We sell training and demonstration machines from a catalogue to technical colleges, university labs and small automation shops. They ask for a linear seventh-axis track that carries its own six-axis collaborative arm along a row of work stations.

1. Volume: 100 units a year.
2. Arm: 12 kg at the tool flange, tool included, at 1,300 mm reach. Tool face to ISO 9409-1-50-4-M6.
3. Track: at least 1.25 m of usable travel at 1 m/s.
4. Repeatability: ±0.01 mm at the carriage, ±0.2 mm at the tool.
5. Supplied ready to show, with a camera at the tool and a gripper for parts up to 25 mm wide and 3 kg.
6. The arm's foot stands no higher than 500 mm over the floor, so that the arm can reach down to low pallets.
7. Apart from the arm, at most 2.5 m long and 650 mm deep. The whole machine weighs at most 300 kg.
8. Two people roll it into place on a hall floor. Many halls forbid drilling, so it should work at full load without floor fixings.
9. The track runs from one 230 V, 10 A socket. The arm is fed by our existing controller, a separate floor unit that gives 48 V at 30 A (60 A for one second), CAN, Ethernet and a stop output.
10. One emergency stop on the machine halts arm and track together.
11. A technician with hand tools can reach the electronics of any joint with the arm in place.
12. Used indoors, 5 to 35 °C, in ordinary workshop dust.
13. Works cost up to €25,000 a unit, and no more than €40,000 in all for special tooling.

We are a sheet-metal and machining firm. Two fitters do all the assembly.

---

**What 12 kg at 1.3 m asks of everything below it**

The load alone puts 12 × 9.81 × 1.3 = 153 N m on the shoulder. The arm adds its own weight, and acceleration comes on top. I size the carriage, rails and adapter for the shoulder's peak torque of 459 N m. The moving mass is about 57 kg: arm 33, load 12, carriage and chain 12.

A bought arm of this class would use up the €25,000 by itself. I therefore build the arm from bought reducers, motors and brakes in our own housings.

**Driving the carriage**

A ball screw loses on speed. A 32 mm screw with 32 mm lead must turn at 1,875 rpm for 1 m/s, but over 1.7 m, fixed at one end and supported at the other, it may turn at only about 1,460. Fixing both ends lifts that to about 2,100, which leaves little in hand. A toothed belt is fast and cheap, but it is a spring between motor and load and needs retensioning, so ±0.01 mm would hang on friction and tension.

I take an iron-core linear motor: 250 N continuous, 750 N peak. The peak gives 750 / 57 = 13 m/s². The forcer runs 0.7 mm over seven plates of magnets, and a magnetic scale with 0.5 µm resolution is read at the carriage itself. The motor is also flat, which helps the height limit.

Two size 15 rails stand 120 mm apart with four ball blocks. A tilt of 459 N m across the track puts 459 / 0.12 / 2 = 1.9 kN on each block, against a rating of 11.4 kN; weight and the magnets' pull come on top.

**Stopping before the end**

Travel is 1,510 mm between buffers and 1,403 mm between limit sensors. Braking from 1 m/s takes 57 / (2 × 750) = 38 mm. The sensors trip at least 45 mm ahead of the buffers, which leaves the drive 7 ms to react at full speed. If all else fails, the carriage brings 57 / 2 = 28.5 J to the buffers, and a motor that still pushes adds 750 × 0.012 = 9 J over their stroke. Two urethane buffers of 15 J would only just take the first, and not both. Each end therefore has two profiled ones of polyester elastomer, which take 30 J each over 12 mm and are no longer than the urethane ones. They strike the saddle; the ball blocks stand 14 mm back from its end.

**Keeping the cable under the shoulder**

48 V at 30 A wants 4 mm² cores. The hybrid cable is 10.5 mm thick and rated for moving bends of 7.5 diameters, or 79 mm, so the drag chain has an 80 mm radius and its two runs lie 160 mm apart.

With the lower run on the deck, the upper end's nuts would reach 546 mm over the floor. The shoulder sweeps at 542. I put the lower run in a steel channel behind the frame instead, and the chain's moving end comes down to 457.5 mm at its centre. The chain has 27 links of 42 mm, 1,134 mm in all; the left end of the travel needs 783 + π × 80 = 1,034.

**A low stand from stock tube**

The height adds up from the floor: 130 clearance, 200 frame, 8 pads, 15 deck, 83 carriage, 15 adapter, 451 mm in all. The frame is 50 × 50 × 3 tube, sawn and welded, which needs no special tooling. Laser-cut plates carry the castors, locks and feet.

Welded frames warp, so the deck is a separate ground steel plate, shimmed on eight welded pads. Seven windows take 25 kg out of it. Twelve castors are rated at 75 kg each; if an uneven floor leaves only four loaded, they carry 71 kg each on average.

**Six joints from three sizes**

Planetary gears with 3 arc minutes of play would let the tool wander 1.1 mm at full reach. Strain-wave reducers avoid this, and hollow ones let the leads pass through the joint.

| Joints | Ratio | Speed | Rated / peak | Load's share |
|---|---|---|---|---|
| J1, J2 | 120 | 120°/s | 281 / 459 N m | 153 N m at J2 |
| J3 | 120 | 180°/s | 140 / 217 N m | 12 × 9.81 × 0.664 = 78 N m |
| J4 to J6 | 100 | 180°/s | 38 / 70 N m | 28 N m at J4, load centred 100 mm off the flange |

J2 has 128 N m left for the arm's own weight. I estimate that weight at 33 × 9.81 × 0.42 = 136 N m, so with the arm stretched out level J2 is slightly over its rated torque. That rating is for the reducer's mean torque over a working cycle, in which a standstill doesn't count; holding still, 289 N m is well under its peak of 459. The motor, used at 0.7 of its 3.8 N m, can keep up 0.7 × 3.8 × 120 = 319 N m. That is only a tenth above an estimate, so its heat in a long hold is to be tested, and so is the reducer's mean torque in work near full reach. The reducer's 142 mm flange already fills the 148 mm barrel, so a larger unit would mean a larger arm.

Every joint has a spring-applied brake. At J2 it holds 5 × 120 = 600 N m.

**Links: cast ends, plain tubes**

Machining the housings from solid would turn most of the metal into chips, and pressure dies for seven shapes would break the tooling limit. Sand casting in A356 needs seven patterns for eight castings, because one wrist barrel serves twice. The joint barrels' walls are 4 to 5 mm, with stock left on the faces that fit.

Between the castings sit drawn aluminium tubes, 110 × 3 and 75 × 2.5, bored at the ends and bonded on spigots. At peak torque the thinned ends see about 20 and 25 MPa.

Each joint's output hub is located in the neighbouring link by three dowels and held by radial screws, which a thin stainless band covers. Caps and trim rings are sintered nylon, which needs no tool.

**Control box and hand**

The cabinet is 100 mm high between its tubes. The servo drive is 170 mm tall and the power supply 110, and both stand upright to cool, so the switchgear goes into a folded steel box on the left end, with the touch panel and stop button in its door. The track needs 750 N × 1 m/s = 750 W at peak, plus the windings' losses, but for less than 0.1 s at a time. A 750 W drive covers that with its short-time current.

The stop button and the arm controller's stop output each open both channels of one safety relay. It stops the arm, has the drive brake the carriage, and then removes its power.

The tool flange is turned and carries the ISO pattern. Camera and gripper are bought. The fingers open to 31 mm and hold with 80 N.

**Assembly and service**

The frame is welded and coated, then takes castors, deck, module body and rails. Six magnet plates go down. The carriage slides on over the empty seventh seat, so all four blocks are on the rails before the magnets pull. The last plate, left end block, cover, right end block, adapter and chain follow.

Each joint drive is built on the bench as a cartridge and screwed into its barrel. The links are joined from the base outward. Three screws free a joint's cap and trim ring and bare its driver board.

**Check against the brief**

- 100 a year: stock tube, laser-cut sheet and sand castings suit it; whether two fitters can assemble one in about two working days is to be tested.
- 12 kg at 1,300 mm: J2 needs about 289 N m to hold still at full reach, and its motor can keep up 319; motor heat and the reducer's mean torque in moving work there are to be tested. Full braking of the track, at 13.2 m/s², adds up with gravity to √(13.2² + 9.81²) = 16.4 m/s² and can put (12 × 1.3 + 33 × 0.42) × 16.4 = 483 N m on J2, over its peak of 459: the drive must brake more gently, and the limit sensors move inward to suit. The flange pattern is met.
- Travel: met, 1,403 mm between limits, which leaves 153 mm for moving the sensors inward. 1 m/s is the drive's rating; to be tested under load.
- Repeatability at carriage and tool: to be tested.
- Gripper: 31 mm opening met; about 4 kg by friction, or 39 N, is an estimate for standstill, to be tested. Full braking of the track makes 3 kg pull with at least 3 × 16.4 = 49 N: missed, unless gentler braking, a stronger gripper or fingers shaped to the part cure it. Camera: met.
- Foot height: met, 451 mm.
- Size: met, 2,250 mm over stop button and raised lock pedal, and about 580 mm deep over the levelling feet and the cable loop.
- Mass: estimated at 285 kg without the scanners and their mounts; to be weighed with them.
- Rolling into place: not shown. On four castors 71 kg is only the average, against 75 allowed; the worst castor's load and the push asked of two people have to be worked out. Full load without floor fixings: met at low speed. The levelling feet stand 500 mm apart, on arms that reach out under the frame. The stand resists with 252 × 0.25 = 63 kg m; load and stretched arm pull with 12 × 1.05 + 33 × 0.17 = 18.2. Feet inside the frame, 210 mm apart, would set 252 × 0.105 = 26.5 against 12 × 1.195 + 33 × 0.315 = 24.7, which leaves next to nothing for a moving arm. A stop from full speed is to be tested; until it has passed, full speed needs two M8 anchors in each foot. Where drilling is forbidden, full speed thus stays open: the tipping moment of braking joints must be calculated, and the feet set wider if it calls for that.
- Supply: met for the track, about 850 W from the socket. The arm takes the controller's 48 V; whether 30 A is enough when several joints work hard at full speed is to be tested.
- One stop for both: met by the circuit; stopping times to be tested.
- Access to the joints: met.
- Indoor use: the rail blocks have wipers and the box a filter; dust and temperature to be tested.
- Cost and tooling: not costed; the two scanners will weigh on the €25,000. Seven patterns and the dies for three extrusions (module body, saddle, cover) are to be priced against the €40,000 before release. The home-built arm, shared joint sizes, sand castings and stock tube serve both.

Other trade-offs: the arm cable bends at 7.6 diameters against 7.5 allowed. The track has no holding brake, so without power the carriage can be pushed along; whether it needs one is still to be settled by a risk assessment. The joints have no torque sensors, so contact must be judged from motor current. That is too little beside 57 kg at 1 m/s: safety laser scanners at two opposite corners must halt arm and track through the safety relay before anyone comes within reach, and a screen must close off any place within reach that a work station or pallet hides from them. Work beside people needs a lower speed, set by measured contact forces.

**Guarding people at full speed: missed.** The scanners' fields follow from stopping times that are still to be measured. Their mounts, with a clear view past control box and feet, and their inputs to the safety relay have to be worked out too. The scanners are not yet in the model that follows, and hold up its release.

design.py (build123d, millimetres) builds the pieces and their assembly, and ends with product, the parts list, where each made piece names the folder of its shop programs. Its other words: bodies: what moves as one, the first standing still; joins: how the copies of a body hold; joints: a tree, each at 0 in the pose drawn; stops: copies that meet at the end of a range; loops: pins that close a linkage; couples: gears, screws, belts and cables; cables: drawn only; order: each copy with the way it comes from, and how far; show: about six seconds of the product at work; along: threaded on before the wire is fixed; yearly: how many are made in a year; spec: the ratings, loads, sizes and flows of such a product; drives: what moves each axis; tools: tool points with their payload; unit: two parts of one bought reducer or screw. Part 1 of 5:

FILE: design.py
"""Linear-motor seventh axis on its cabinet, with a six-axis collaborative arm and a gripper."""

import math
from dataclasses import dataclass
from functools import cache
from itertools import accumulate

from build123d import *


# Cabinet: x runs from its left end, y from its middle, z from the floor.
LENGTH, WIDTH, HEIGHT, CLEARANCE = 1920, 380, 200, 130
TUBE, TUBE_R = 50, 5
TUBE_WALL = 3
PANEL_T, SHEET_T, DOOR_T, PLATE_T = 2, 1.5, 1.2, 15
SIDE_Y = (WIDTH - TUBE) / 2
FRAME_TOP = CLEARANCE + HEIGHT
WAIST_Z = CLEARANCE + HEIGHT / 2
OPENING = HEIGHT - 2 * TUBE
END_POST_X, MID_POST_X = PANEL_T + TUBE / 2, 697
POST_X = (END_POST_X, MID_POST_X, LENGTH - MID_POST_X, LENGTH - END_POST_X)
VENT_D = 5  # lets the welding gas out of closed tubes
PAD_T, PAD_WING, PAD_SETBACK = 8, 55, 14
DECK_SCREW_Y, MID_DECK_SCREW_X = 160, 634
DECK_SCREW_X = (END_POST_X, MID_DECK_SCREW_X, LENGTH - MID_DECK_SCREW_X, LENGTH - END_POST_X)
DECK_Z = FRAME_TOP + PAD_T + PLATE_T
DECK_CORNER_R, DECK_SINK = 10, 8.5
DECK_WINDOW, DECK_WINDOW_PITCH = (170, 180), 240  # lighten the deck between the module's screws
CABLE_SLOT, CABLE_SLOT_AT = (96, 28), (1001, 125)
WIRE_HOLE, WIRE_HOLE_AT, WIRE_Z = 12, (625, -120), 4.5

FOOT_Z = 100
FOOT_Y, FOOT_DEPTH, FOOT_CORNER_R = (WIDTH + 12) / 2, 100, 8
END_FOOT, END_FOOT_X, END_SPACER, END_SPACER_X = 222, 69, 158, 51
MID_FOOT, MID_FOOT_X, MID_SPACER, MID_SPACER_X = 140, 657, 104, 676
END_LOCK_X, OUTER_CASTOR_X, LOCK_HOLES = 2, 118, 46
STATION_X, STATION_HALF, INNER_Y, LEVELLER_Y = 365, 118, 88, 250
BEARER_ARM = (84, 275)  # width of the arm that carries a levelling foot, and its reach from the cabinet's middle
CASTOR_PLATE, BEARER_L = (2 * STATION_HALF + 84, 84), 260
CASTOR_D, CASTOR_W, CASTOR_TOP, CASTOR_HOLES = 75, 25, (77, 67), (61.5, 51.5)
CASTOR_SWIVELS, NUT_M16 = (90, 180, 270, 0, 180, 180), (24, 14.8)
CASTOR_T, CASTOR_TRAIL, CASTOR_HUB, CASTOR_RACE, CASTOR_RACE_H = 2.5, 30, 32, 50, 9
LEVELLER_D, LEVELLER_H, LEVELLER_STUD, LEVELLER_BALL, LEVELLER_SOLE = 80, 35, 100, 21, 3
ANCHOR_D, ANCHOR_R = 9, 29  # two holes a foot, for the M8 floor anchors that full speed needs until a free-standing stop has been tested
LOCK_PIVOT, LOCK_PAD_D, LOCK_PAD_H, PEDAL_L, PEDAL_DOWN = 35, 54, 14, 76, 52
LOCK_T, LOCK_W, LOCK_GUIDE, LOCK_PLUNGER, LOCK_LIFT = 3, 26, 68, 18, 8

DOOR_GAP, DOOR_FLANGE = 2, 15
LONG_DOOR = MID_POST_X - END_POST_X - TUBE - 2 * DOOR_GAP
SHORT_DOOR = LENGTH - 2 * MID_POST_X - TUBE - 2 * DOOR_GAP
DOOR_H = OPENING - DOOR_GAP
HANDLE, HANDLE_SPREAD, HANDLE_Z = (114, 50), 416, 60
HANDLE_CUT, HANDLE_DEPTH, BARB = (100, 38), 18, 0.6
CATCH_L, CATCH_W, CATCH_H, CATCH_HOLES, CATCH_EAR = 46, 14, 13, 35, 3
DOOR_STOP, DOOR_STOP_GAP = (400, 6, 6), 0.5  # bars behind each door's upper and lower flange
CATCH_BACK = DOOR_T + 8  # the catch's screws behind the frame's face

# Module: x runs from its middle, z from the deck.
BODY_L, BODY_W, BODY_H = 1870, 220, 48
BODY_WALL, LIP_Y, LIP_T, LEDGE_Z = 8, 82, 8, 13
RAIL_SEAT_Z, MAGNET_SEAT_Z, MAGNET_SEAT_Y = 10, 7, 36.2
BODY_SCREW_Y, BODY_SCREW_SINK = 44.5, 5
BODY_SCREW_X = [DECK_WINDOW_PITCH * (k - 3.5) for k in range(8)]
END_SCREWS = [(s * y, z) for s in (-1, 1) for y, z in ((96, BODY_H - LIP_T / 2), (90, LEDGE_Z / 2))]
GREASE_HOLE, GREASE_X, GREASE_Z = 9, 895, 33
RAIL_Y, RAIL_L, RAIL_W, RAIL_H, RAIL_PITCH, RAIL_SINK = 60, 1850, 15, 15, 60, 5.3  # size 15 profile rail
RAIL_SCREW_X = [RAIL_PITCH * (k - 15) for k in range(31)]
BLOCK_H, BLOCK_W, BLOCK_L, BLOCK_STEEL, BLOCK_GAP, BLOCK_HOLES, BLOCK_X = 28, 34, 61.4, 39.4, 4.3, 26, 105  # the blocks stand back from the buffers' blow
POLE_PITCH, POLES, MAGNET, MAGNET_SKEW, AIR_GAP = 16, 16, (12.5, 50, 3.5), 2, 0.7
MAGNET_PLATE = (POLE_PITCH * POLES - 0.2, 72, 4)
MAGNET_PLATE_X = [POLE_PITCH * POLES * (k - 3) for k in range(7)]
MAGNET_SCREW_Y, MAGNET_SCREW_PITCH = 31, (64, 72)  # the two rows differ, so that a plate fits one way round only
MAGNET_SCREWS = [(pitch * (k - 1.5), side * MAGNET_SCREW_Y) for side, pitch in zip((-1, 1), MAGNET_SCREW_PITCH) for k in range(4)]
MAGNET_PEG, MAGNET_PEGS = 4, [(-112, 0), (96, 0)]  # place the row of magnets on its plate, north pole first
MAGNET_PEG_SLOT = (6, 4.2)  # for the second peg
FORCER_TEETH, FORCER_TOOTH, FORCER_L, FORCER_W, FORCER_YOKE = 12, 7, 14 * POLE_PITCH, 72, 8  # twelve teeth over fourteen poles
FORCER_SCREWS = [(x, y) for x in (-84, -28, 28, 84) for y in (-12, 12)]
TAPE, TAPE_Y = (1600, 10, 1.5), 91
HEAD, HEAD_X, HEAD_BRACKET_T = (36, 14, 20), -25, 2.5  # leaves the head 1 mm over the tape
HEAD_SCREW_PITCH, HEAD_BRACKET_Y = 24, 70
STRIP_T, STRIP_Y, STRIP_PITCH = 3, 66, 103
STRIP_SCREW_X = [STRIP_PITCH * k - 902 for k in range(18)] + [BODY_L / 2 - 10]
COVER_W, COVER_T, COVER_Z = 176, 2.5, 63.5
RIB_W, RIB_Z, RIB_Y, RIB_SCREW_Z = 6, 51.5, (-24, 0, 24), 57
COVER_PIN, COVER_PIN_L, COVER_PIN_OUT = 3, 16, 7  # the cover lies on two pins at each end, and is screwed at the right end only
GLIDE, GLIDE_X = (20, 56, 1), 135  # carry the cover's ribs where they sag
END_BLOCK_T, END_BLOCK_H, END_BLOCK_TOP = 20, 67, 180
BUFFER_D, BUFFER_L, BUFFER_STUD, BUFFER_AT = 30, 30, 16, (50, 45)
SENSOR_X, SENSOR_Z, SENSOR_HOLES, SENSOR_SLOT_Y = (-741, -687, 768), 43.5, 19, 11
TIE_X, LEVEL, LEVEL_AT = (280, 657, 1200), (72, 24, 9), (146, -172)

# Carriage: x runs from its middle, z from the deck.
CARRIAGE_X, CARRIAGE_L = 1555, 300
UNDER_Z = RAIL_SEAT_Z + BLOCK_H
WING_Y, WING_Z, WEB_Y, BRIDGE_Z, RECESS_Y, RECESS_Z = 78, 47, 63, (52.5, 59), 30, 50
EAR_Y, EAR_Z = 91, 83
NOTCH_X, NOTCH_W, NOTCH_Y, NOTCH_FLOOR = 45, 24, (28, 66), 54  # the motor's and the read head's cables come up, and lie on a floor across the slot
NOTCH_LANES, KEEPER_W, KEEPER_Z, KEEPER_T, KEEPER_HOLES, KEEPER_ROOF = (-4, 6), 42, 70, 4, 33, 62.5
BLOCK_SCREW_Z, FORCER_SCREW_Z = UNDER_Z + 5, UNDER_Z + 6.5
BLOCK_SCREWS = [(a * BLOCK_X + c * BLOCK_HOLES / 2, b * RAIL_Y + d * BLOCK_HOLES / 2) for a in (-1, 1) for b in (-1, 1) for c in (-1, 1) for d in (-1, 1)]
EAR_MIDDLE = (EAR_Y + BODY_W / 2) / 2
ADAPTER_W = 230
ADAPTER_SCREWS = [(x, s * EAR_MIDDLE) for x in (-85, -45, 80, 120) for s in (-1, 1)]
ADAPTER_DOWELS = [(-125, -EAR_MIDDLE), (0, EAR_MIDDLE)]
DOWEL_SLOT = (8, 6.02)  # the first of two dowels places the piece, the second only turns it, in a slot that points at the first
END_CAP_T, END_CAP_BEVEL, END_CAP_Z, END_CAP_SCREW_Z = 18, 6, (53, 68, 82), 68
FLAG_X, FLAG_W, FLAG_T, FLAG_TOP, FLAG_JOG, FLAG_TIP, FLAG_SCREW_Z = (-35, 10), 16, 1, 82, 60, 43, (69, 77)
FLAG_BLADE, FLAG_BLADE_H = (-48, 58), 10  # cuts a limit sensor 45 or more ahead of the buffers, and keeps it cut right up to them
TRAVEL_END = BODY_L / 2 - BUFFER_L - CARRIAGE_L / 2
TRACK_RANGE = [LENGTH / 2 - TRAVEL_END - CARRIAGE_X, LENGTH / 2 + TRAVEL_END - CARRIAGE_X]

# Drag chain, in the cabinet's coordinates.
CHAIN_W, CHAIN_H, CHAIN_PITCH, CHAIN_R, CHAIN_LINKS, CHAIN_SWEEP = 55, 25, 42, 80, 27, 182.7
CHAIN_FIXED_X, CHAIN_MOVING_X, CHAIN_END = 968, 1535, 55
CHAIN_CHEEK, CHAIN_COVER, CHAIN_PIN, CHAIN_HOLES, CHAIN_HOLE_X = 3.6, 3.5, 6, (12, 26), 13
TRAY_X, TRAY_Z, TRAY_L, TRAY_W, TRAY_H, TRAY_T = 595, 283, 1050, 65, 25, 2  # a stock channel that carries the lower run behind the frame; the far doors come out under it
TRAY_BREAK = 0.3  # its sawn ends are deburred by hand
CHAIN_Y, CHAIN_LOW_Z = (WIDTH + TRAY_W) / 2, TRAY_Z + TRAY_T + CHAIN_H / 2
CHAIN_TOP_Z = CHAIN_LOW_Z + 2 * CHAIN_R
CHAIN_TURN = 2 * math.degrees(math.asin(CHAIN_PITCH / 2 / CHAIN_R))  # a link turns so far, to its stop
BRACKET_X, BRACKET_L, BRACKET_T, BRACKET_REACH, BRACKET_HOLE, BRACKET_HOLE_AT = 1615, 104, 3, 142, 32, (1632, CHAIN_Y + 8)
BRACKET_SCREW_X = (-35, 35)
CHAIN_CABLES, LANES = (10.5, 7, 4), (9, -4, -13)  # of the arm, the motor and the read head
CHAIN_CABLE_KINDS = ("hybrid cable 2 x 4 mm2 with earth, CAN and Ethernet", "screened motor cable with a thermistor pair", "screened encoder cable")
CHAIN_CABLE_BENDS = (7.5, 10, 10)  # the least moving radius that each is rated for, in diameters
CLAMP_T, CLAMP_HOLES, CLAMP_SQUEEZE, FIXED_CLAMP_X, MOVING_CLAMP_X = 12, 42, 0.3, CHAIN_FIXED_X + 68, CHAIN_MOVING_X + 62
CLIMB_X, HOOD_LANE_Y = 1100, 146  # the cables climb from the tray over the deck's edge and turn back under the hood
MOTOR_LEAD, HEAD_LEAD = (155, 1655), (130, 1625)  # y where each rises beside the carriage, and x where it turns into the chain
HOOD_X, HOOD_Y, HOOD_L, HOOD_H, HOOD_W, HOOD_FOOT = 1005, 112, 112, 51, 58, 20

# Control box, in the cabinet's coordinates.
BOX_FRONT, BOX_FACE, BOX_Z, BOX_H = -205, -222, CLEARANCE + 2, 300
BOX_PIVOT, BOX_KEEPER, CLINCH_HOLE = (-214.5, -181), 18, 5.4
LID_T, BOX_GAP, BOX_SWING, CAM_REACH = 3, 2.5, 110, 6
STAY_ARM, STAY_PIN, STAY_W, STAY_T, STAY_SLOT = 100, (-190, -40), 11, 2, 6.3  # the door's stay: its eye from the pivot, and the pin that it slides on
DOOR_PAD, DOOR_PAD_Z = (60, 14, 21), (200, 380)  # foam that the latch draws the door onto
PIVOT_BUSH, STAY_BUSH = (6, 5.5, 1), 3.5  # diameter, length and flange, and the length of the stay's
BOX_BOLTS = [(y, z) for y in (-126, 126) for z in (198, 262)]
BOX_PASS, BOX_PASS_AT = 32, (0, 260)
MOUNT, MOUNT_GAP = (340, 270), 8
EARTH_BAR = [(148 - 26 * k, 162) for k in range(4)]  # studs for the inlet, the box, the cabinet and the door
BOX_EARTH, CABINET_EARTH, DOOR_EARTH, LUG = (-100, 255), (70, 215), (-110, 170), (17.8, 4.9, 0.8)
MOUNT_X = -SHEET_T - MOUNT_GAP - PANEL_T
PANEL, SCREEN, PANEL_AT = (175, 130, 9), (140, 98), (-75, 329)
PANEL_CUT, PANEL_DEPTH = (162, 117), 32
BUTTON_HOLE, BUTTON_Z, STOP_Y, BUTTON_Y = 22.3, 228, -158, (-114, -74, -34)
BEZEL_D, BEZEL_H, STOP_D, STOP_H = 29.5, 11, 40, 34
BUTTON_REACH, CONTACT_DEPTH = 13, 47
LATCH, LATCH_CUT, LATCH_AT = (28, 74), (22, 66), (122, 301)
INLET_CUT, INLET_DEPTH, INLET_AT = (27.5, 47.5), 24, (-150, 185)
FAN_S, FAN_T, FAN_HUB, FAN_HOLES, FAN_AT = 80, 25, 35, 71.5, (-100, 350)
LOUVRE, LOUVRE_PITCH, INTAKE_AT = (56, 5), 10, (-70, 185)
FILTER = (70, 70, 2)
DIN_W, DIN_H, DIN_L, DIN_RAILS, DIN_Y, DIN_SCREWS = 35, 7.5, 168, (350, 196), -30, (-70, 70)  # EN 60715 top hat rail
SERVO, SERVO_AT, SERVO_HOLES = (52, 170, 150), (88, 300), 182
SOCKET_Y, SOCKET_HOLE = (60, -20), 20.3  # to the arm's own controller
# Switchgear: rail, y, width, height, depth
GEAR = {"Breaker": (0, 34, 36, 84, 70), "Mains filter": (0, -6, 40, 84, 60), "Contactor": (0, -51, 45, 78, 86), "Power supply": (0, -95, 38, 110, 105),
        "PLC": (1, 5, 90, 90, 70), "Safety relay": (1, -55, 22.5, 96, 108), "Terminal strip": (1, -91, 44, 50, 44)}

ARM_X = 1580
ARM_Z = DECK_Z + EAR_Z + PLATE_T
SHOULDER_H, UPPER_ARM, FOREARM, WRIST_STEP, FLANGE_REACH = 165, 636, 558, 106, 113
UPPER_ARM_ASIDE, FOREARM_ASIDE = 162, 45
POSE = (7.7, -44.3, 131.7, 2.6)
BASE_H, SHOULDER_PORT, ELBOW_MOUTH, WRIST_PORT = 80, 89, 97, 55
BASE_R, BASE_RIM, SCALLOP_R = 89, 10, 24
BASE_BORE = (70, 68)  # its radius at the foot and at the cable's entry
BASE_BOLT_R, BASE_DOWEL_R, ENTRY_Z, ENTRY_SEAT, ENTRY_BOSS, ENTRY_SPOT = 81, 82, 34, 85, 40, 32
BASE_DOWEL_DEPTH = 10
SOCKET_THREAD, SOCKET_STEM, SOCKET_NOSE, ARM_PLUG = (20, 1.5), 14, (23, 18), (28, 44)  # M23 circular connector
BASE_RELIEF = 1  # under the band, so that the countersink clears the flank
JOINT_GAP, BAND_T = 0.5, 0.5
BAND_TAPE = 0.05  # transfer tape under each band
UPPER_TUBE, FORE_TUBE = (110, 3), (75, 2.5)  # diameter
SHOULDER_STUB, ELBOW_STUB, BEND_STUB, WRIST_STUB = 130, 95, 100, 62
SPIGOT, BOND, TUBE_SKIM = 26, 0.08, 0.4  # a tube's ends are bored true for its spigots
STOCK = 2  # machining stock of the castings
# Sections of the elbow's bend: throat, heel and half width.
BEND = [((57.5, 11.5), (-57.5, 11.5), 57.5), ((57.8, 12.8), (-56, 32), 56), ((60, 14), (-45, 61), 52), ((65, 14.5), (-17, 85), 45),
        ((73, 14.5), (26, 91), 40), ((85, 14.5), (68, 89.8), 37.7), ((BEND_STUB, 14.5), (BEND_STUB, 89.5), 37.5)]


@dataclass(frozen=True)
class Core:
    """A power socket faces clockwise: it has an angle, and its mouth lies so far out and across."""

    prefix: str
    journal: float  # bore of the rotor's bearing, 6804 or 6806
    tube_bearing: float  # outside of the cable tube's bearing, 6702 or 6705
    board_d: float
    standoff: float
    standoffs: tuple  # radius and angles
    edge: tuple  # 48 V socket for the barrel's branch
    middle: tuple  # 48 V socket for the cable tube
    plug: tuple  # their plugs: how far plus lies outside minus, height and length
    motor: tuple  # the motor's socket
    motor_plug: tuple  # its length, and where each lead lies out and up
    bus: tuple  # angle of the socket at the edge; radius and angle of the upright one
    angles: tuple  # of the brake's socket, the motor's lead hole and the camera's lead
    level: float  # leads cross the board that far over it

    tail = property(lambda c: c.journal - 0.5)
    flats = property(lambda c: c.journal - 1.8)
    hub_seat = property(lambda c: c.journal - 2)
    board_hole = property(lambda c: c.journal - 3)
    shaft_bore = property(lambda c: c.journal - 4)
    tube = property(lambda c: c.journal - 5)
    tube_end = property(lambda c: c.journal - 6)
    tube_bore = property(lambda c: c.journal - 8)
    bearing = property(lambda c: c.journal + 12)
    ring_d = property(lambda c: c.journal + 14.5)

    def piece(self, name):
        return (self.prefix + name).capitalize()


WRIST_CORE = Core("", 20, 21, 66, 10, (21.5, (60, 180, 300)), (8, 24.5, -3.2), (248, 24.5, -3.2), (5, 2.6, 10), (128, 25.2, -3.2), (9, ((-3.5, 2.6), (0, 2.6), (3.5, 2.6))), (46, 27.6, 290), (169, 82, 15), 13.5)
HEAVY_CORE = Core("heavy ", 30, 32, 90, 15, (27, (62, 226, 328)), (12, 32, -7), (283, 32, -1), (-7.2, 4.2, 16), (115, 31.5, -15), (10, ((-2.85, 4), (2.85, 4), (2.85, 9.5))), (46, 33, 50), (220, 70, -16), 17)


@dataclass(frozen=True)
class Joint:
    """One size of arm joint. Its z runs from the barrel's mouth toward the cap, its x toward the next link."""

    name: str
    mouth_r: float
    end_r: float
    length: float
    edge_r: float
    split: tuple  # height and slant of the barrel's end
    cap_split: tuple  # the same for the cap's rim
    boss_r: float
    boss_start: float
    neck_r: float
    band_w: float
    wall: float
    cap_grip: float
    bulkhead: float
    screw: int
    flange: tuple  # reducer: diameter, thickness, bolt circle, screws
    body_d: float
    depth: float
    out_z: float
    output: tuple  # reducer: diameter, bolt circle, screws of class 12.9, whose grip drives the hub
    shaft: tuple  # reducer: bore, outside
    ratio: int
    motor: tuple  # stator, air gap, rotor bore, stack, end turns, lead
    can_screw: float
    brake: tuple  # diameter, height
    hub: tuple  # radius, plate, radial screws
    key: tuple  # the hub's radial dowels: diameter, length
    lengths: tuple  # of the flange, output, radial, cap and brake screws
    core: Core

    seat = property(lambda j: j.flange[1] + j.screw + JOINT_GAP)
    face = property(lambda j: j.seat - j.out_z)
    hub_end = property(lambda j: j.face - j.hub[1])
    radial_z = property(lambda j: -JOINT_GAP - j.band_w / 2)
    back = property(lambda j: j.seat + j.depth)
    can_seat = property(lambda j: j.back - PILOT)
    input_end = property(lambda j: j.back + j.motor[4] - 2)
    stack_z = property(lambda j: j.input_end + 4)
    stack_end = property(lambda j: j.stack_z + j.motor[3])
    bearing_z = property(lambda j: j.stack_end + j.motor[4] + 1.5)
    can_end = property(lambda j: j.bearing_z + BEARING_W + 1.5)
    can_r = property(lambda j: j.motor[0] / 2 + j.can_screw - 0.5)
    can_screw_r = property(lambda j: j.can_r + j.can_screw * 0.9 + 0.1)
    brake_end = property(lambda j: j.can_end + j.brake[1])
    brake_screw_r = property(lambda j: j.brake[0] / 2 - 3.5)
    board_z = property(lambda j: j.brake_end + j.core.standoff)
    ring_z = property(lambda j: j.board_z + BOARD_T + RING_GAP)

    def radius(self, z):
        return self.mouth_r - (self.mouth_r - self.end_r) * z / self.length

    def bosses(self):
        """x, y and the height of the barrel's end at each of the cap's three screws."""
        return [(x, y, self.split[0] + x * math.tan(math.radians(self.split[1]))) for x, y in circle(self.boss_r, 3, self.boss_start)]


LARGE = Joint("Large", 74, 71, 190, 9, (149, 16), (155, 14), 64.5, 60, 73.2, 13, 5, 14, 12, 5, (142, 11, 132, 12), 115, 32.5, 30, (97, 86, 16), (36, 44), 120, (95, 70, 58, 28, 6, 2.2), 3, (83.5, 17), (67, 7.5, 16), (8, 14), (20, 16, 14, 22, 16), HEAVY_CORE)
MEDIUM = Joint("Medium", 61, 57, 148, 8, (108, 22), (119, 16), 51, 0, 57, 11, 4.5, 16, 10, 4, (115, 9, 102, 12), 90, 27.5, 26, (76, 68, 18), (29, 35), 120, (70, 51, 40, 25, 5, 1.8), 3, (71, 19), (52, 6, 16), (6, 10), (16, 12, 10, 25, 16), HEAVY_CORE)
SMALL = Joint("Small", 46, 43.5, 113, 7, (82, 24), (88, 20), 38, 60, 44.3, 8.5, 4, 12, 8, 3, (84, 7, 74, 12), 64, 24.5, 20, (54, 40, 12), (19, 24), 100, (50, 35, 26, 18, 4, 1.4), 2.5, (52, 10), (38.5, 5, 12), (4, 10), (12, 10, 10, 20, 12), WRIST_CORE)
JOINTS = (LARGE, LARGE, MEDIUM, SMALL, SMALL, SMALL)
KEY_ANGLES, KEY_PLAY = (0, 90, 270), 0.02  # three dowels centre and clock each hub in its neck, and carry the torque
PILOT, CAN_FLANGE, LEAD_HOLE, BEARING_W, TUBE_BEARING_W = 3, 4, 6, 7, 4
NOSE_L, PRESS, BOARD_T = 12, 0.04, 1.6
RING_GAP, RING_T, RING_HUB_H, OUTPUT_RING_H = 1.3, 1.5, 14, 6  # the motor's ring faces the board from below and the output's from above
HEAT_ANGLE, HEAT_BLOCK, HEAT_X, HEAT_SCREWS, GAP_PAD = 175, (18, 42), 33, (28.5, 37.5, 16.5), (18, 25, 1)  # under the heavy board's bridge
PLUG_H, PLUG_PEG, TOOL_PLUG_R, TOOL_PLUGS = 7, (3, 8.65), 17, (3.5, -7)
PLUG_IN = 8  # a power lead's contact enters its socket so far
CAP_WALL, BOSS_D, BOSS_L, CAP_SCREW_BORE = 2.5, 8, 16, 6.2
BOSS_SPOT, BOSS_SPOT_DEPTH, BOSS_THREAD = 5, 1.3, 10  # each boss is spotted flat in the barrel's slanted end, and tapped; depths are from that end
SUNK = 0.4  # countersunk heads under a round face

# Hand: z runs outward from the last barrel's mouth, x toward the camera.
LAMP_Z, LAMP_H, LAMP_PLAY = 45, 6, 0.2
FLANGE_Z = FLANGE_REACH - (WRIST_STEP - WRIST_PORT)
HAND_BORE, HAND_SCREW_R, LAMP_R, LAMP_PILOT = 64, 36.5, 41, 1.5
TOOL_BOARD_D, TOOL_BOARD_Z, TOOL_BOARD_SCREW_R = 62, 48.5, 27.5
ISO_PCD, ISO_PILOT, ISO_PIN, ISO_FACE, ISO_RAISED = 50, 31.5, 6, 63, 2  # ISO 9409-1-50-4-M6
ISO_THREAD, ISO_DRILL = 9.5, 11.5  # blind, so that no screw or chip reaches the board
HAND_BUTTON, HAND_SOCKET, HAND_PORT_Z, PLUG_L = 135, 62, 22, 28
SPOT, HAND_FITTING = 1, 14  # depth of the spot faces, and of button and socket behind them
CAMERA_X, CAMERA_R, CAMERA_Z, CAMERA_ARM = 83, 31, (3, 112), (44, 12, 43)
CAMERA_SCREWS, CAMERA_SEAT, CAMERA_LEAD, CAMERA_LEAD_Z = [(-9, 21), (9, 21)], 51, 7, 33
CAMERA_EYE, CAMERA_EYE_Z = 9, 19
CAMERA_PCD, RING_LIGHT, LENS_D, CAMERA_BODY = 48, (56, 8), 28, 28
GRIPPER_D, GRIPPER_ADAPTER, GRIPPER_FLANGE, GRIPPER, GRIPPER_GUIDE = 100, 10, 8, (46, 86, 48), 11
GRIPPER_SCREWS = [(x, y) for x in (-34, 34) for y in (-22, 22)]
GRIPPER_COVER, GRIPPER_COVER_HOLES, GRIPPER_FIELD, GRIPPER_FIELDS = (34, 42, 1.5), (26, 32), (4, 20), (135, 180)
JAW, JAW_Y, JAW_TRAVEL = (24, 22, 6), 31, 15
PINION_D, RACK_H = 8, 5
FINGER_W, FINGER_FOOT, FINGER_L, FINGER_T, FINGER_PAD, FINGER_HOLES, FINGER_SINK = 40, (28, 11), 44, 8, 1.5, 14, 4
FINGER_SIDE_HOLE, FINGER_SIDE_PITCH = 3, 10
GRIPPER_Z = FLANGE_Z + GRIPPER_ADAPTER
JAW_Z = GRIPPER_Z + GRIPPER_FLANGE + GRIPPER[2] + GRIPPER_GUIDE

# Cables: the corners of the loops at the arm's base and at the gripper.
ARM_LOOP = [(1440, 0, 485), (1390, 26, 490), (1438, 76, 504), (1547, 223, 524), (1601, 286, 518), (1657, 285, 527), (1652, 223, 496), (1625, CHAIN_Y + LANES[0], CHAIN_TOP_Z)]
GRIPPER_LOOP = [(56, 105, HAND_PORT_Z), (80, 150, 66), (66, 118, 126), (GRIPPER[0] / 2, 30, 116)]
BEND_RATIO = 3.1  # radius of a bend to the diameter of its cable
POWER_WIRES, BUS_CABLE, CAMERA_CABLE = (3.4, 3.4, 3.4, 2.7, 2.2, 2.2, 2.2), 2, 3  # from hop to hop; 4 mm2 up to the elbow, then 2.5 and 1.5
ARM_LANES = (0.3, 0.11, -0.32, -0.11)  # where plus, minus, bus and camera lead lie across a cable tube's bore
DROPS, BOX_WIRING = (1031, 1001, 975), (-135, -148, -182)  # through the deck, in the box
DOOR_LOOP, EARTH_WIRE = (-160, -130, 146), 3  # the sides and the bottom of the slack at the door's hinge

# Metric screws: pitch, clearance hole, cap head, key.
METRIC = {2.5: (0.45, 2.9, 4.5, 2), 3: (0.5, 3.4, 5.5, 2.5), 4: (0.7, 4.5, 7, 3), 5: (0.8, 5.5, 8.5, 4), 6: (1, 6.6, 10, 5), 8: (1.25, 9, 13, 6)}
UP, DOWN = (Align.CENTER, Align.CENTER, Align.MIN), (Align.CENTER, Align.CENTER, Align.MAX)


# Features that many pieces share. A hole goes down the z axis of the place it is given.


def circle(r, count, start=0.0):
    return [(r * math.cos(math.radians(start + 360 * k / count)), r * math.sin(math.radians(start + 360 * k / count))) for k in range(count)]


def grid(x, y):
    return [(a * x / 2, b * y / 2) for a in (-1, 1) for b in (-1, 1)]


def shifted(points, x, y):
    return [(a + x, b + y) for a, b in points]


def place(origin, z, x=None):
    return Location(Plane(origin, x_dir=x, z_dir=z))


def tops(points, z):
    return [Pos(x, y, z) for x, y in points]


def bottoms(points, z):
    return [Pos(x, y, z) * Rot(180, 0, 0) for x, y in points]


def facing_left(x, points):
    return [place((x, y, z), (-1, 0, 0), (0, -1, 0)) for y, z in points]


def about(angle, *points):
    """Points given outward and across, turned to that angle."""
    return [tuple(Vector(*p).rotate(Axis.Z, angle))[:len(p)] for p in points]


def radial(r, z, angles):
    return [Rot(0, 0, a) * Pos(r, 0, z) * Rot(0, 90, 0) for a in angles]


def bore(places, d, depth):
    with Locations(*places):
        Cylinder(d / 2, depth, align=DOWN, mode=Mode.SUBTRACT)


def window(places, size, depth, r=1.0):
    with BuildSketch(*places) as opening:
        RectangleRounded(*size, r) if r else Rectangle(*size)
    extrude(opening.sketch, -depth, mode=Mode.SUBTRACT)


def tapped(places, m, depth):
    """A blind thread, with the tap drill's run-out under it."""
    bore(places, m, depth)
    bore(places, m - METRIC[m][0], depth + 3 * METRIC[m][0])


def drilled(places, d, depth):
    """A blind hole with the drill's point."""
    bore(places, d, depth)
    with Locations(*[p * Pos(0, 0, -depth) for p in places]):
        Cone(d / 20, d / 2, 0.27 * d, align=DOWN, mode=Mode.SUBTRACT)


def clearance(places, m, depth, sink=0.0):
    bore(places, METRIC[m][1], depth)
    if sink:
        bore(places, METRIC[m][2] + 1, sink)


def countersunk(places, m, depth, under=0.0):
    bore(places, METRIC[m][1], depth)
    with Locations(*[p * Pos(0, 0, 0.3) for p in places]):
        Cone(m / 2, 1.12 * m + under + 0.3, 0.62 * m + under + 0.3, align=DOWN, mode=Mode.SUBTRACT)


def dowel_slot(dowels, size=DOWEL_SLOT):
    """The outline of the slot for the second of two dowels."""
    (x0, y0), (x, y) = dowels
    with BuildSketch() as slot:
        with Locations((x, y)):
            SlotOverall(*size, rotation=math.degrees(math.atan2(y - y0, x - x0)))
    return slot.sketch


def outline(points, plane=Plane.XY):
    with BuildSketch(plane) as sketch:
        with BuildLine():
            Polyline(*points, close=True)
        make_face()
    return sketch.sketch


def plate(size, t, r=0.0):
    with BuildSketch() as blank:
        RectangleRounded(*size, r) if r else Rectangle(*size)
    extrude(blank.sketch, t)


def hexagon(flats, low, high):
    with BuildSketch(Plane.XY.offset(low)) as section:
        RegularPolygon(flats / 2, 6, major_radius=False)
    extrude(section.sketch, high - low)


def turn(profile, mode=Mode.ADD):
    """Revolves points (radius, z) about z."""
    revolve(outline([(-r, z) for r, z in profile], Plane.XZ), Axis.Z, mode=mode)


def turn_x(profile, z, mode=Mode.ADD):
    """Revolves points (radius, x) about an axis along x at that height."""
    revolve(outline([(x, z - r) for r, x in profile], Plane.XZ), Axis((0, 0, z), (1, 0, 0)), mode=mode)


def ring(inner, outer, low, high):
    return [(inner, low), (outer, low), (outer, high), (inner, high)]


def mirrored(half):
    return [*half, *[(-a, b) for a, b in reversed(half) if a]]


def folded(path, t, plane):
    """The section of a sheet that lies left of the path, bent square at each corner with its thickness t as inside radius."""
    points = [Vector(p) for p in path]
    ways = [(b - a).normalized() for a, b in zip(points, points[1:])]
    lefts = [Vector(-w.Y, w.X) * t for w in ways]
    inner = [points[0] + lefts[0], *[p + a + b for p, a, b in zip(points[1:], lefts, lefts[1:])], points[-1] + lefts[-1]]
    with BuildSketch(plane) as sketch:
        with BuildLine():
            Polyline(*points, *reversed(inner), close=True)
        make_face()
        for k in range(1, len(points) - 1):
            left_turn = ways[k - 1].cross(ways[k]).Z > 0
            fillet(sketch.vertices().sort_by_distance(points[k])[0], 2 * t if left_turn else t)
            fillet(sketch.vertices().sort_by_distance(inner[k])[0], t if left_turn else 2 * t)
    return sketch.sketch


def key_socket(z, key, depth):
    with Locations((0, 0, z)):
        for angle in (0, 60, 120):
            Box(key, key / math.sqrt(3), depth, rotation=(0, 0, angle), align=DOWN, mode=Mode.SUBTRACT)


def make_cap_screw(m, length):
    head = METRIC[m][2] / 2
    with BuildPart() as screw:
        turn([(0, -length), (0.38 * m, -length), (m / 2, 0.12 * m - length), (m / 2, 0), (head, 0), (head, 0.9 * m), (head - 0.1 * m, m), (0, m)])
        key_socket(m, METRIC[m][3], 0.55 * m)
    return screw.part


def make_button_screw(m, length):
    head = {3: 2.85, 4: 3.8, 5: 4.75, 6: 5.25, 8: 7}[m]
    with BuildPart() as screw:
        turn([(0, -length), (0.38 * m, -length), (m / 2, 0.12 * m - length), (m / 2, 0), (head, 0), (head, 0.08 * m), (0.78 * head, 0.36 * m), (0.45 * head, 0.55 * m), (0, 0.55 * m)])
        key_socket(0.55 * m, 0.62 * m, 0.35 * m)
    return screw.part


def make_sunk_screw(m, length):
    with BuildPart() as screw:
        turn([(0, -length), (0.4 * m, -length), (m / 2, 0.1 * m - length), (m / 2, -0.62 * m), (1.12 * m, 0), (0, 0)])
        key_socket(0, 0.62 * m, 0.44 * m)
    return screw.part


def make_set_screw(m, length):
    with BuildPart() as screw:
        turn([(0, -length), (0.38 * m, -length), (m / 2, 0.12 * m - length), (m / 2, 0), (0, 0)])
        key_socket(0, m / 2, 0.47 * m)
    return screw.part


def make_tapping_screw():
    with BuildPart() as screw:
        turn([(0, -9.5), (1.45, -7.5), (1.45, 0), (2.8, 0), (2.8, 1.4), (1.8, 2.2), (0, 2.2)])
    return screw.part


def make_nut(m, flats, height):
    with BuildPart() as nut:
        hexagon(flats, 0, height)
        Hole(m / 2)
    return nut.part


def make_lock_nut(m, flats, height, total):
    with BuildPart() as nut:
        hexagon(flats, 0, height)
        Cylinder(0.47 * flats, total, align=UP)
        Hole(m / 2)
    return nut.part


def make_wire_bush(hole):
    r = hole / 2 - 0.03
    with BuildPart() as bush:
        turn([(hole / 2 - 0.5, -2), (r, -2), (r, 0), (r + 1, 0), (r + 1, 1), (hole / 2 - 0.5, 1)])
    return bush.part


def make_dowel(d, length):
    with BuildPart() as pin:
        Cylinder(d / 2, length, align=UP)
        chamfer(pin.edges().filter_by(GeomType.CIRCLE), d / 10)
    return pin.part


def make_bar(size):
    with BuildPart() as bar:
        Box(*size, align=UP)
    return bar.part


def make_sleeve(inner, outer, low, high):
    with BuildPart() as sleeve:
        turn(ring(inner / 2, outer / 2, low, high))
    return sleeve.part


# The welded frame of the cabinet, its deck and its doors.

LONG_TUBE_L, CROSS_TUBE_L = LENGTH - 2 * PANEL_T, WIDTH - 2 * TUBE
CATCH_SCREWS = [place((side * TUBE / 2, CATCH_BACK - TUBE / 2, z), (side, 0, 0)) for side in (-1, 1) for z in (-CATCH_HOLES / 2, CATCH_HOLES / 2)]
CASTOR_SCREWS, LOCK_SCREWS = grid(*CASTOR_HOLES), grid(LOCK_HOLES, LOCK_HOLES)
DECK_SCREWS = [(x, side * DECK_SCREW_Y) for x in DECK_SCREW_X for side in (-1, 1)]
BODY_SCREWS = [(x, side * BODY_SCREW_Y) for x in BODY_SCREW_X for side in (-1, 1)]
CHAIN_SCREWS, CLAMP_SCREWS = grid(*CHAIN_HOLES), [(0, -CLAMP_HOLES / 2), (0, CLAMP_HOLES / 2)]
HOOD_SCREWS = [(side * (HOOD_L / 2 - 16), HOOD_W + HOOD_FOOT / 2) for side in (-1, 1)]


def square_tube(plane, length):
    with BuildSketch(plane) as section:
        RectangleRounded(TUBE, TUBE, TUBE_R)
        RectangleRounded(TUBE - 2 * TUBE_WALL, TUBE - 2 * TUBE_WALL, TUBE_R - TUBE_WALL, mode=Mode.SUBTRACT)
    extrude(section.sketch, length / 2, both=True)


def make_long_tube():
    with BuildPart() as tube:
        square_tube(Plane.YZ, LONG_TUBE_L)
        clearance(tops([(x - LENGTH / 2, SIDE_Y - DECK_SCREW_Y) for x in DECK_SCREW_X], TUBE / 2), 8, TUBE_WALL)  # for the tips of the deck's screws and the welding gas
    return tube.part


def make_cross_tube():
    with BuildPart() as tube:
        square_tube(Plane.XZ, CROSS_TUBE_L)
        bore([place((TUBE / 2, 0, 0), (1, 0, 0))], VENT_D, TUBE_WALL)
    return tube.part


def make_post():
    with BuildPart() as post:
        square_tube(Plane.XY, OPENING)
        bore(CATCH_SCREWS, 3, TUBE_WALL)
        bore([place((0, TUBE / 2, 0), (0, 1, 0))], VENT_D, TUBE_WALL)
    return post.part


def make_cabinet_floor():
    with BuildPart() as floor:
        plate((LONG_TUBE_L - 2 * DOOR_GAP, CROSS_TUBE_L - 2 * DOOR_GAP), SHEET_T)
    return floor.part


def end_panel():
    with BuildSketch(Plane.YZ) as blank:
        with Locations((0, WAIST_Z)):
            RectangleRounded(WIDTH, HEIGHT, TUBE_R)
    extrude(blank.sketch, PANEL_T)


def make_left_panel():
    with BuildPart() as panel:
        end_panel()
        clearance(facing_left(0, BOX_BOLTS), 6, PANEL_T)
        bore(facing_left(0, [BOX_PASS_AT]), BOX_PASS, PANEL_T)
    return panel.part


def make_right_panel():
    with BuildPart() as panel:
        end_panel()
        bore(facing_left(0, [(y, WAIST_Z) for y in SOCKET_Y]), SOCKET_HOLE, PANEL_T)
    return panel.part


def make_end_pad():
    with BuildPart() as pad:
        plate((TUBE, TUBE), PAD_T, 2)
        bore([Pos(0, SIDE_Y - DECK_SCREW_Y, PAD_T)], 8, PAD_T)
    return pad.part


def make_middle_pad():
    half, wing = TUBE / 2, -TUBE / 2 - PAD_WING
    with BuildPart() as pad:
        extrude(outline([(-half, -half), (half, -half), (half, half), (wing, half), (wing, PAD_SETBACK - half), (-half, PAD_SETBACK - half)]), PAD_T)
        fillet(pad.edges().filter_by(Axis.Z), 2)
        bore([Pos(MID_DECK_SCREW_X - MID_POST_X, SIDE_Y - DECK_SCREW_Y, PAD_T)], 8, PAD_T)
    return pad.part


def make_spacer(length):
    with BuildPart() as bar:
        Box(length, TUBE, PLATE_T, align=UP)
    return bar.part


def make_end_foot():
    with BuildPart() as foot:
        plate((END_FOOT, FOOT_DEPTH), PLATE_T, FOOT_CORNER_R)
        bore(tops(shifted(LOCK_SCREWS, END_LOCK_X - END_FOOT_X, 0), PLATE_T), 6, PLATE_T)
        bore(tops(shifted(CASTOR_SCREWS, OUTER_CASTOR_X - END_FOOT_X, 0), PLATE_T), 8, PLATE_T)
    return foot.part


def make_middle_foot():
    with BuildPart() as foot:
        plate((MID_FOOT, FOOT_DEPTH), PLATE_T, FOOT_CORNER_R)
        bore(tops(LOCK_SCREWS, PLATE_T), 6, PLATE_T)
    return foot.part


def make_castor_bearer():
    with BuildPart() as bearer:
        plate(CASTOR_PLATE, PLATE_T, FOOT_CORNER_R)
        with BuildSketch():
            with Locations((0, (INNER_Y - BEARER_ARM[1]) / 2)):
                RectangleRounded(BEARER_ARM[0], BEARER_ARM[1] - INNER_Y, FOOT_CORNER_R)
        extrude(amount=PLATE_T)
        for side in (-1, 1):
            bore(tops(shifted(CASTOR_SCREWS, side * STATION_HALF, 0), PLATE_T), 8, PLATE_T)
        bore([Pos(0, INNER_Y - LEVELLER_Y, PLATE_T)], 17, PLATE_T)
    return bearer.part


def make_deck():
    with BuildPart() as deck:
        with BuildSketch():
            with Locations((LENGTH / 2, 0)):
                RectangleRounded(LENGTH, WIDTH, DECK_CORNER_R)
                with GridLocations(DECK_WINDOW_PITCH, 0, len(BODY_SCREW_X) - 1, 1):
                    RectangleRounded(*DECK_WINDOW, 2 * DECK_CORNER_R, mode=Mode.SUBTRACT)
            with Locations(CABLE_SLOT_AT):
                SlotOverall(*CABLE_SLOT, mode=Mode.SUBTRACT)
        extrude(amount=PLATE_T)
        clearance(tops(DECK_SCREWS, PLATE_T), 8, PLATE_T, DECK_SINK)
        bore(tops(shifted(BODY_SCREWS, LENGTH / 2, 0), PLATE_T), 6, PLATE_T)
        bore(tops(shifted(HOOD_SCREWS, HOOD_X, HOOD_Y), PLATE_T), 4, PLATE_T)
        bore([Pos(*WIRE_HOLE_AT, PLATE_T)], WIRE_HOLE, PLATE_T)
    return deck.part


DOOR_SECTION = [(DOOR_FLANGE, DOOR_H), (0, DOOR_H), (0, 0), (DOOR_FLANGE, 0)]
LONG_DOOR_HANDLES, SHORT_DOOR_HANDLES = (-HANDLE_SPREAD / 2, HANDLE_SPREAD / 2), (0,)


def door(length, handles):
    with BuildPart() as panel:
        extrude(folded(DOOR_SECTION, DOOR_T, Plane.YZ), length / 2, both=True)
        window([place((x, 0, HANDLE_Z), (0, -1, 0), (1, 0, 0)) for x in handles], HANDLE_CUT, DOOR_T)
    return panel.part


def make_long_door():
    return door(LONG_DOOR, LONG_DOOR_HANDLES)


def make_short_door():
    return door(SHORT_DOOR, SHORT_DOOR_HANDLES)


def snap_body(cut, depth, panel_t):
    """What a snap-in fitting has behind its flange: a body, and a barb on each side."""
    with BuildSketch() as body:
        RectangleRounded(cut[0] - 0.4, cut[1] - 0.4, 2)
    extrude(body.sketch, -depth)
    for side in (-1, 1):
        root, tip = side * (cut[0] / 2 - 0.5), side * (cut[0] / 2 + BARB)
        extrude(outline([(root, -panel_t - 0.05), (tip, -panel_t - 0.05), (root, -panel_t - 6)], Plane.XZ), cut[1] / 5, both=True)


def make_handle_bezel():
    with BuildPart() as bezel:
        plate(HANDLE, 3.5, 4)
        chamfer(bezel.edges().group_by(Axis.Z)[-1], 2)
        window([Pos(0, -4, 3.5)], (HANDLE_CUT[0] - 5, HANDLE_CUT[1] - 13), 3.5)  # fingers go in under the lip
    return bezel.part


def make_handle_cup():
    with BuildPart() as cup:
        snap_body(HANDLE_CUT, HANDLE_DEPTH, DOOR_T)
        Box(HANDLE_CUT[0] - 5, HANDLE_CUT[1] - 5, HANDLE_DEPTH - 1.5, align=DOWN, mode=Mode.SUBTRACT)
    return cup.part


def make_catch():
    with BuildPart() as catch:
        with Locations((0, 0.8 + (CATCH_W - 0.8) / 2, 0)):
            Box(CATCH_L, CATCH_W - 0.8, CATCH_EAR, align=UP)
            Box(24, CATCH_W - 0.8, CATCH_H, align=UP)
        with Locations((0, 1, CATCH_H / 2 + 1)):
            Box(20, 2, 9)  # poles
        clearance(tops([(x, CATCH_BACK - DOOR_T) for x in (-CATCH_HOLES / 2, CATCH_HOLES / 2)], CATCH_EAR), 3, CATCH_EAR)
    return catch.part


# Castors, levelling feet and floor locks hang from z = 0.

CASTOR_AXLE = Location((-CASTOR_TRAIL, 0, CASTOR_D / 2 - FOOT_Z), (90, 0, 0))
CASTOR_CROWN = -CASTOR_T - CASTOR_RACE_H
LEVELLER_BALL_Z = LEVELLER_SOLE + 3 + LEVELLER_BALL / 2 - LEVELLER_H


def make_castor_plate():
    with BuildPart() as top:
        plate(CASTOR_TOP, -CASTOR_T, 6)
        bore(tops(CASTOR_SCREWS, 0), 8.2, CASTOR_T)
        turn([(0, -CASTOR_T), (0.36 * CASTOR_RACE, -CASTOR_T), (0.46 * CASTOR_RACE, -CASTOR_T - CASTOR_RACE_H / 2), (0, -CASTOR_T - CASTOR_RACE_H / 2)])
        turn([(0, 0), (5, 0), (5, CASTOR_CROWN - CASTOR_T), (8, CASTOR_CROWN - CASTOR_T), (5, CASTOR_CROWN - 2 * CASTOR_T), (0, CASTOR_CROWN - 2 * CASTOR_T)])  # king pin
    return top.part

def make_castor_fork():
    crown, outer = CASTOR_CROWN, CASTOR_HUB / 2 + CASTOR_T
    with BuildPart() as fork:
        with BuildSketch(Plane.XZ):
            with BuildLine():
                axle = CASTOR_AXLE.position
                Polyline((axle.X - 10, axle.Z), (-CASTOR_RACE / 2, crown), (CASTOR_RACE / 2, crown), (CASTOR_RACE / 2, crown - 9), (axle.X + 8, axle.Z - 6))
                RadiusArc((axle.X + 8, axle.Z - 6), (axle.X - 10, axle.Z), 10)
            make_face()
        extrude(amount=outer, both=True)
        with Locations((0, 0, crown - CASTOR_T)):
            Box(2 * CASTOR_D, CASTOR_HUB, FOOT_Z, align=DOWN, mode=Mode.SUBTRACT)
        turn([(0, crown), (CASTOR_RACE / 2, crown), (0.46 * CASTOR_RACE, crown + CASTOR_RACE_H / 2), (0, crown + CASTOR_RACE_H / 2)])
        bore([Location()], 10.1, CASTOR_RACE_H + 2 * CASTOR_T)
        bore([CASTOR_AXLE * Pos(0, 0, outer)], 8, 2 * outer)
    return fork.part


def make_castor_axle():
    outer = CASTOR_HUB / 2 + CASTOR_T
    with BuildPart() as heads:
        for side in (-1, 1):
            turn([(0, side * outer), (6.5, side * outer), (6.5, side * (outer + 1.5)), (5, side * (outer + 2.5)), (0, side * (outer + 2.5))])
        Cylinder(4, 2 * outer)
    return heads.part


def make_castor_wheel():
    with BuildPart() as wheel:
        Cylinder(CASTOR_D / 2, CASTOR_W)
        fillet(wheel.edges().filter_by(GeomType.CIRCLE), 4)
        bore([Pos(0, 0, CASTOR_W / 2), *bottoms([(0, 0)], -CASTOR_W / 2)], 0.66 * CASTOR_D, 0.3 * CASTOR_W)
        Cylinder(9, CASTOR_HUB - 0.4)
        Hole(4.05)
    return wheel.part


def make_leveller_stud():
    with BuildPart() as stud:
        turn([(0, LEVELLER_BALL_Z), (6, LEVELLER_BALL_Z), (6, -1), (8, -1), (8, LEVELLER_STUD - 1.2), (6.8, LEVELLER_STUD), (0, LEVELLER_STUD)])
        hexagon(24, 0, -9)
        with Locations((0, 0, LEVELLER_BALL_Z)):
            Sphere(LEVELLER_BALL / 2)
    return stud.part


def make_leveller_base():
    top, low = LEVELLER_BALL_Z + 4, LEVELLER_SOLE - LEVELLER_H
    with BuildPart() as base:
        turn([(0, low), (LEVELLER_D / 2, low), (LEVELLER_D / 2, low + 3), (LEVELLER_D / 2 - 2, low + 5), (20, low + 5), (14, top), (0, top)])
        with Locations((0, 0, LEVELLER_BALL_Z)):
            Sphere(LEVELLER_BALL / 2 + 0.05, mode=Mode.SUBTRACT)
        bore(tops(circle(ANCHOR_R, 2, 90), 0), ANCHOR_D, LEVELLER_H)
    return base.part


def make_leveller_sole():
    with BuildPart() as sole:
        turn(ring(0, LEVELLER_D / 2, -LEVELLER_H, LEVELLER_SOLE - LEVELLER_H))
        bore(tops(circle(ANCHOR_R, 2, 90), 0), ANCHOR_D, LEVELLER_H)
    return sole.part


def make_floor_lock(down):
    """Trodden down, the pedal holds the plunger past centre with its pad on the floor."""
    with BuildPart() as lock:
        with Locations(Location((0, 0, -LOCK_PIVOT), (0, -PEDAL_DOWN * down, 0))):
            add(lock_pedal())
        plate((LOCK_HOLES + 14, LOCK_HOLES + 14), -LOCK_T, 5)
        clearance(tops(LOCK_SCREWS, 0), 6, LOCK_T)
        Box(LOCK_W + 8, LOCK_W, LOCK_PIVOT + 8, align=DOWN)
        Cylinder(LOCK_W / 2 - 1, LOCK_GUIDE, align=DOWN)
        Cylinder(LOCK_PLUNGER / 2, FOOT_Z - LOCK_PAD_H - LOCK_LIFT * (not down), align=DOWN)
    return lock.part


def lock_pedal():
    with BuildPart() as pedal:
        extrude(outline([(34, 2), (34, 9), (-12, 9), (-PEDAL_L, 3), (-PEDAL_L, -3), (-10, -9), (10, -9)], Plane.XZ), LOCK_W / 2 + LOCK_T, both=True)
        Box(2 * (PEDAL_L - 26), LOCK_W, 30, mode=Mode.SUBTRACT)
    return pedal.part


def make_lock_pad():
    with BuildPart() as pad:
        turn([(0, 0), (LOCK_PAD_D / 2, 0), (LOCK_PAD_D / 2, LOCK_PAD_H - 3), (LOCK_PAD_D / 2 - 4, LOCK_PAD_H), (0, LOCK_PAD_H)])
    return pad.part


# The control box, in the cabinet's coordinates.

BOX_LOW, BOX_HIGH = BOX_Z + LID_T, BOX_Z + BOX_H - LID_T
PAN_LOW, PAN_HIGH = BOX_LOW + PIVOT_BUSH[2], BOX_HIGH - PIVOT_BUSH[2] - 1  # the door hangs on its lower bush
BOX_MIDDLE = BOX_Z + BOX_H / 2
BOX_SECTION = [(BOX_FRONT, -WIDTH / 2), (0, -WIDTH / 2), (0, WIDTH / 2), (BOX_FRONT, WIDTH / 2), (BOX_FRONT, WIDTH / 2 - BOX_KEEPER)]
FAN_SCREWS = grid(FAN_HOLES, FAN_HOLES)
RAIL_MOUNTS = [(DIN_Y + y, z) for z in DIN_RAILS for y in DIN_SCREWS]
SERVO_MOUNTS = [(SERVO_AT[0], SERVO_AT[1] + side * SERVO_HOLES / 2) for side in (-1, 1)]
PIVOTS = [Pos(*BOX_PIVOT, PAN_HIGH), *bottoms([BOX_PIVOT], PAN_LOW)]
MOUNT_NUTS = [*RAIL_MOUNTS, *SERVO_MOUNTS]
STAY_EYE, STAY_Z = Pos(BOX_PIVOT[0], BOX_PIVOT[1] + STAY_ARM, PAN_HIGH), PAN_HIGH - SHEET_T - 2 - STAY_BUSH + PIVOT_BUSH[2]
STAY_SHUT, STAY_OPEN = [Vector(STAY_PIN) - Vector(BOX_PIVOT) - Vector(0, STAY_ARM).rotate(Axis.Z, swing) for swing in (0, BOX_SWING)]  # from the eye to the pin


def far_wall(points):
    return [place((x, WIDTH / 2, z), (0, 1, 0), (-1, 0, 0)) for x, z in points]


def louvres(at):
    return far_wall([(at[0], at[1] + LOUVRE_PITCH * (k - 2.5)) for k in range(6)])


def make_box_shell():
    with BuildPart() as shell:
        extrude(folded(BOX_SECTION, SHEET_T, Plane.XY.offset(BOX_LOW)), BOX_HIGH - BOX_LOW)
        clearance(facing_left(-SHEET_T, BOX_BOLTS), 6, SHEET_T)
        bore(facing_left(-SHEET_T, [BOX_PASS_AT]), BOX_PASS, SHEET_T)
        window(far_wall([INLET_AT]), INLET_CUT, SHEET_T)
        window(louvres(FAN_AT) + louvres(INTAKE_AT), LOUVRE, SHEET_T, 2)
        clearance(far_wall(shifted(FAN_SCREWS, *FAN_AT)), 4, SHEET_T)
    return shell.part


def make_box_lid():
    """It reaches over the door."""
    with BuildPart() as lid:
        with BuildSketch():
            with Locations((BOX_FACE / 2, 0)):
                RectangleRounded(-BOX_FACE, WIDTH, 2 * SHEET_T)
        extrude(amount=LID_T)
        bore([Pos(*BOX_PIVOT, LID_T)], PIVOT_BUSH[0] + 0.5, LID_T)
        clearance([Pos(*STAY_PIN, LID_T)], 4, LID_T)  # for the stay's pin, and in the bottom a drain
    return lid.part


def make_box_door():
    rim, half, corner = BOX_FRONT - BOX_GAP, WIDTH / 2, 2 * SHEET_T
    with BuildPart() as pan:
        across = folded([(rim, half), (BOX_FACE, half), (BOX_FACE, -half), (rim, -half)], SHEET_T, Plane.XY.offset((PAN_LOW + PAN_HIGH) / 2))
        extrude(across, (PAN_HIGH - PAN_LOW) / 2 - corner, both=True)
        upright = folded([(rim, PAN_HIGH), (BOX_FACE, PAN_HIGH), (BOX_FACE, PAN_LOW), (rim, PAN_LOW)], SHEET_T, Plane.XZ)
        extrude(upright, half - corner, both=True)
        window(facing_left(BOX_FACE, [PANEL_AT]), PANEL_CUT, SHEET_T)
        window(facing_left(BOX_FACE, [LATCH_AT]), LATCH_CUT, SHEET_T)
        bore(facing_left(BOX_FACE, [(y, BUTTON_Z) for y in (STOP_Y, *BUTTON_Y)]), BUTTON_HOLE, SHEET_T)
        bore([*PIVOTS, STAY_EYE], CLINCH_HOLE, SHEET_T)
    return pan.part


def make_door_stay():
    """Its origin is in its eye; the far end of its slot stops the door."""
    near, far = STAY_SHUT.length - 2, STAY_OPEN.length - (STAY_SLOT - PIVOT_BUSH[0]) / 2
    with BuildPart() as stay:
        with BuildSketch():
            SlotCenterPoint(((far + 4) / 2, 0), (0, 0), STAY_W)
            SlotCenterPoint(((near + far) / 2, 0), (near, 0), STAY_SLOT, mode=Mode.SUBTRACT)
            Circle(STAY_SLOT / 2, mode=Mode.SUBTRACT)
        extrude(amount=STAY_T)
    return stay.part


def make_stay_pin():
    d, _, flange = PIVOT_BUSH
    with BuildPart() as pin:
        turn([(0, -flange), (5, -flange), (5, 0), (d / 2, 0), (d / 2, BOX_HIGH - STAY_Z), (0, BOX_HIGH - STAY_Z)])
        bore([Pos(0, 0, BOX_HIGH - STAY_Z)], 4, 7)
    return pin.part


def make_mounting_plate():
    with BuildPart() as mount:
        with BuildSketch(Plane.YZ.offset(MOUNT_X)):
            with Locations((0, BOX_MIDDLE)):
                RectangleRounded(*MOUNT, 5)
        extrude(amount=PANEL_T)
        clearance(facing_left(MOUNT_X, BOX_BOLTS), 6, PANEL_T)
        bore(facing_left(MOUNT_X, [BOX_PASS_AT]), BOX_PASS + 8, PANEL_T)
        bore(facing_left(MOUNT_X, MOUNT_NUTS), CLINCH_HOLE, PANEL_T)
        bore(facing_left(MOUNT_X, EARTH_BAR), 5, PANEL_T)
    return mount.part


def make_clinch_nut():
    with BuildPart() as nut:
        turn([(2, -0.9), (CLINCH_HOLE / 2, -0.9), (CLINCH_HOLE / 2, 0), (4, 0), (4, 2), (2, 2)])
    return nut.part


def make_grommet():
    r, wall = BOX_PASS / 2, SHEET_T + PANEL_T
    with BuildPart() as grommet:
        turn([(r - 2, 2), (r + 2, 2), (r + 3, 0), (r, 0), (r, -wall), (r + BARB, -wall), (r - 1, -wall - 3), (r - 2, -wall - 3)])
    return grommet.part


def make_pivot_bush(length):
    d, _, flange = PIVOT_BUSH
    with BuildPart() as bush:
        turn([(2.1, 0), (5, 0), (5, flange), (d / 2, flange), (d / 2, length), (2.1, length)])
    return bush.part


def make_clinch_stud():
    with BuildPart() as stud:
        turn([(0, 0), (2.5, 0), (2.5, 11.4), (1.9, 12), (0, 12)])
    return stud.part


def make_weld_stud():
    with BuildPart() as stud:
        turn([(0, 0), (3.25, 0), (3.25, 1), (2.25, 1), (2.25, 2), (2.5, 2), (2.5, 11.5), (2, 12), (0, 12)])
    return stud.part


def make_earth_lug():
    """Its wire leaves along y."""
    reach, sleeve, t = LUG
    with BuildPart() as lug:
        with BuildSketch():
            Circle(4.75)
            with Locations((0, 5)):
                Rectangle(3.4, 6)
            Circle(2.65, mode=Mode.SUBTRACT)
        extrude(amount=t)
        with Locations(place((0, reach, sleeve / 2 + 0.05), (0, 1, 0))):
            Cylinder(sleeve / 2, 10.5, align=DOWN)
    return lug.part


def make_din_rail():
    with BuildPart() as rail:
        extrude(outline(mirrored([(0, 0), (13.5, 0), (13.5, DIN_H - 1), (DIN_W / 2, DIN_H - 1), (DIN_W / 2, DIN_H), (12.5, DIN_H), (12.5, 1), (0, 1)]), Plane.YZ), DIN_L / 2, both=True)
        clearance(tops([(x, 0) for x in DIN_SCREWS], 1), 4, 1)
    return rail.part


def terminals(name):
    """Where wires enter a piece of switchgear: the upper row, then the lower."""
    _, _, width, height, depth = GEAR[name]
    half = 3 if name == "PLC" else 1
    return [(x * width / (2 * half + 1.2), side * (height / 2 - 5), 0.7 * depth) for side in (1, -1) for x in range(-half, half + 1)]
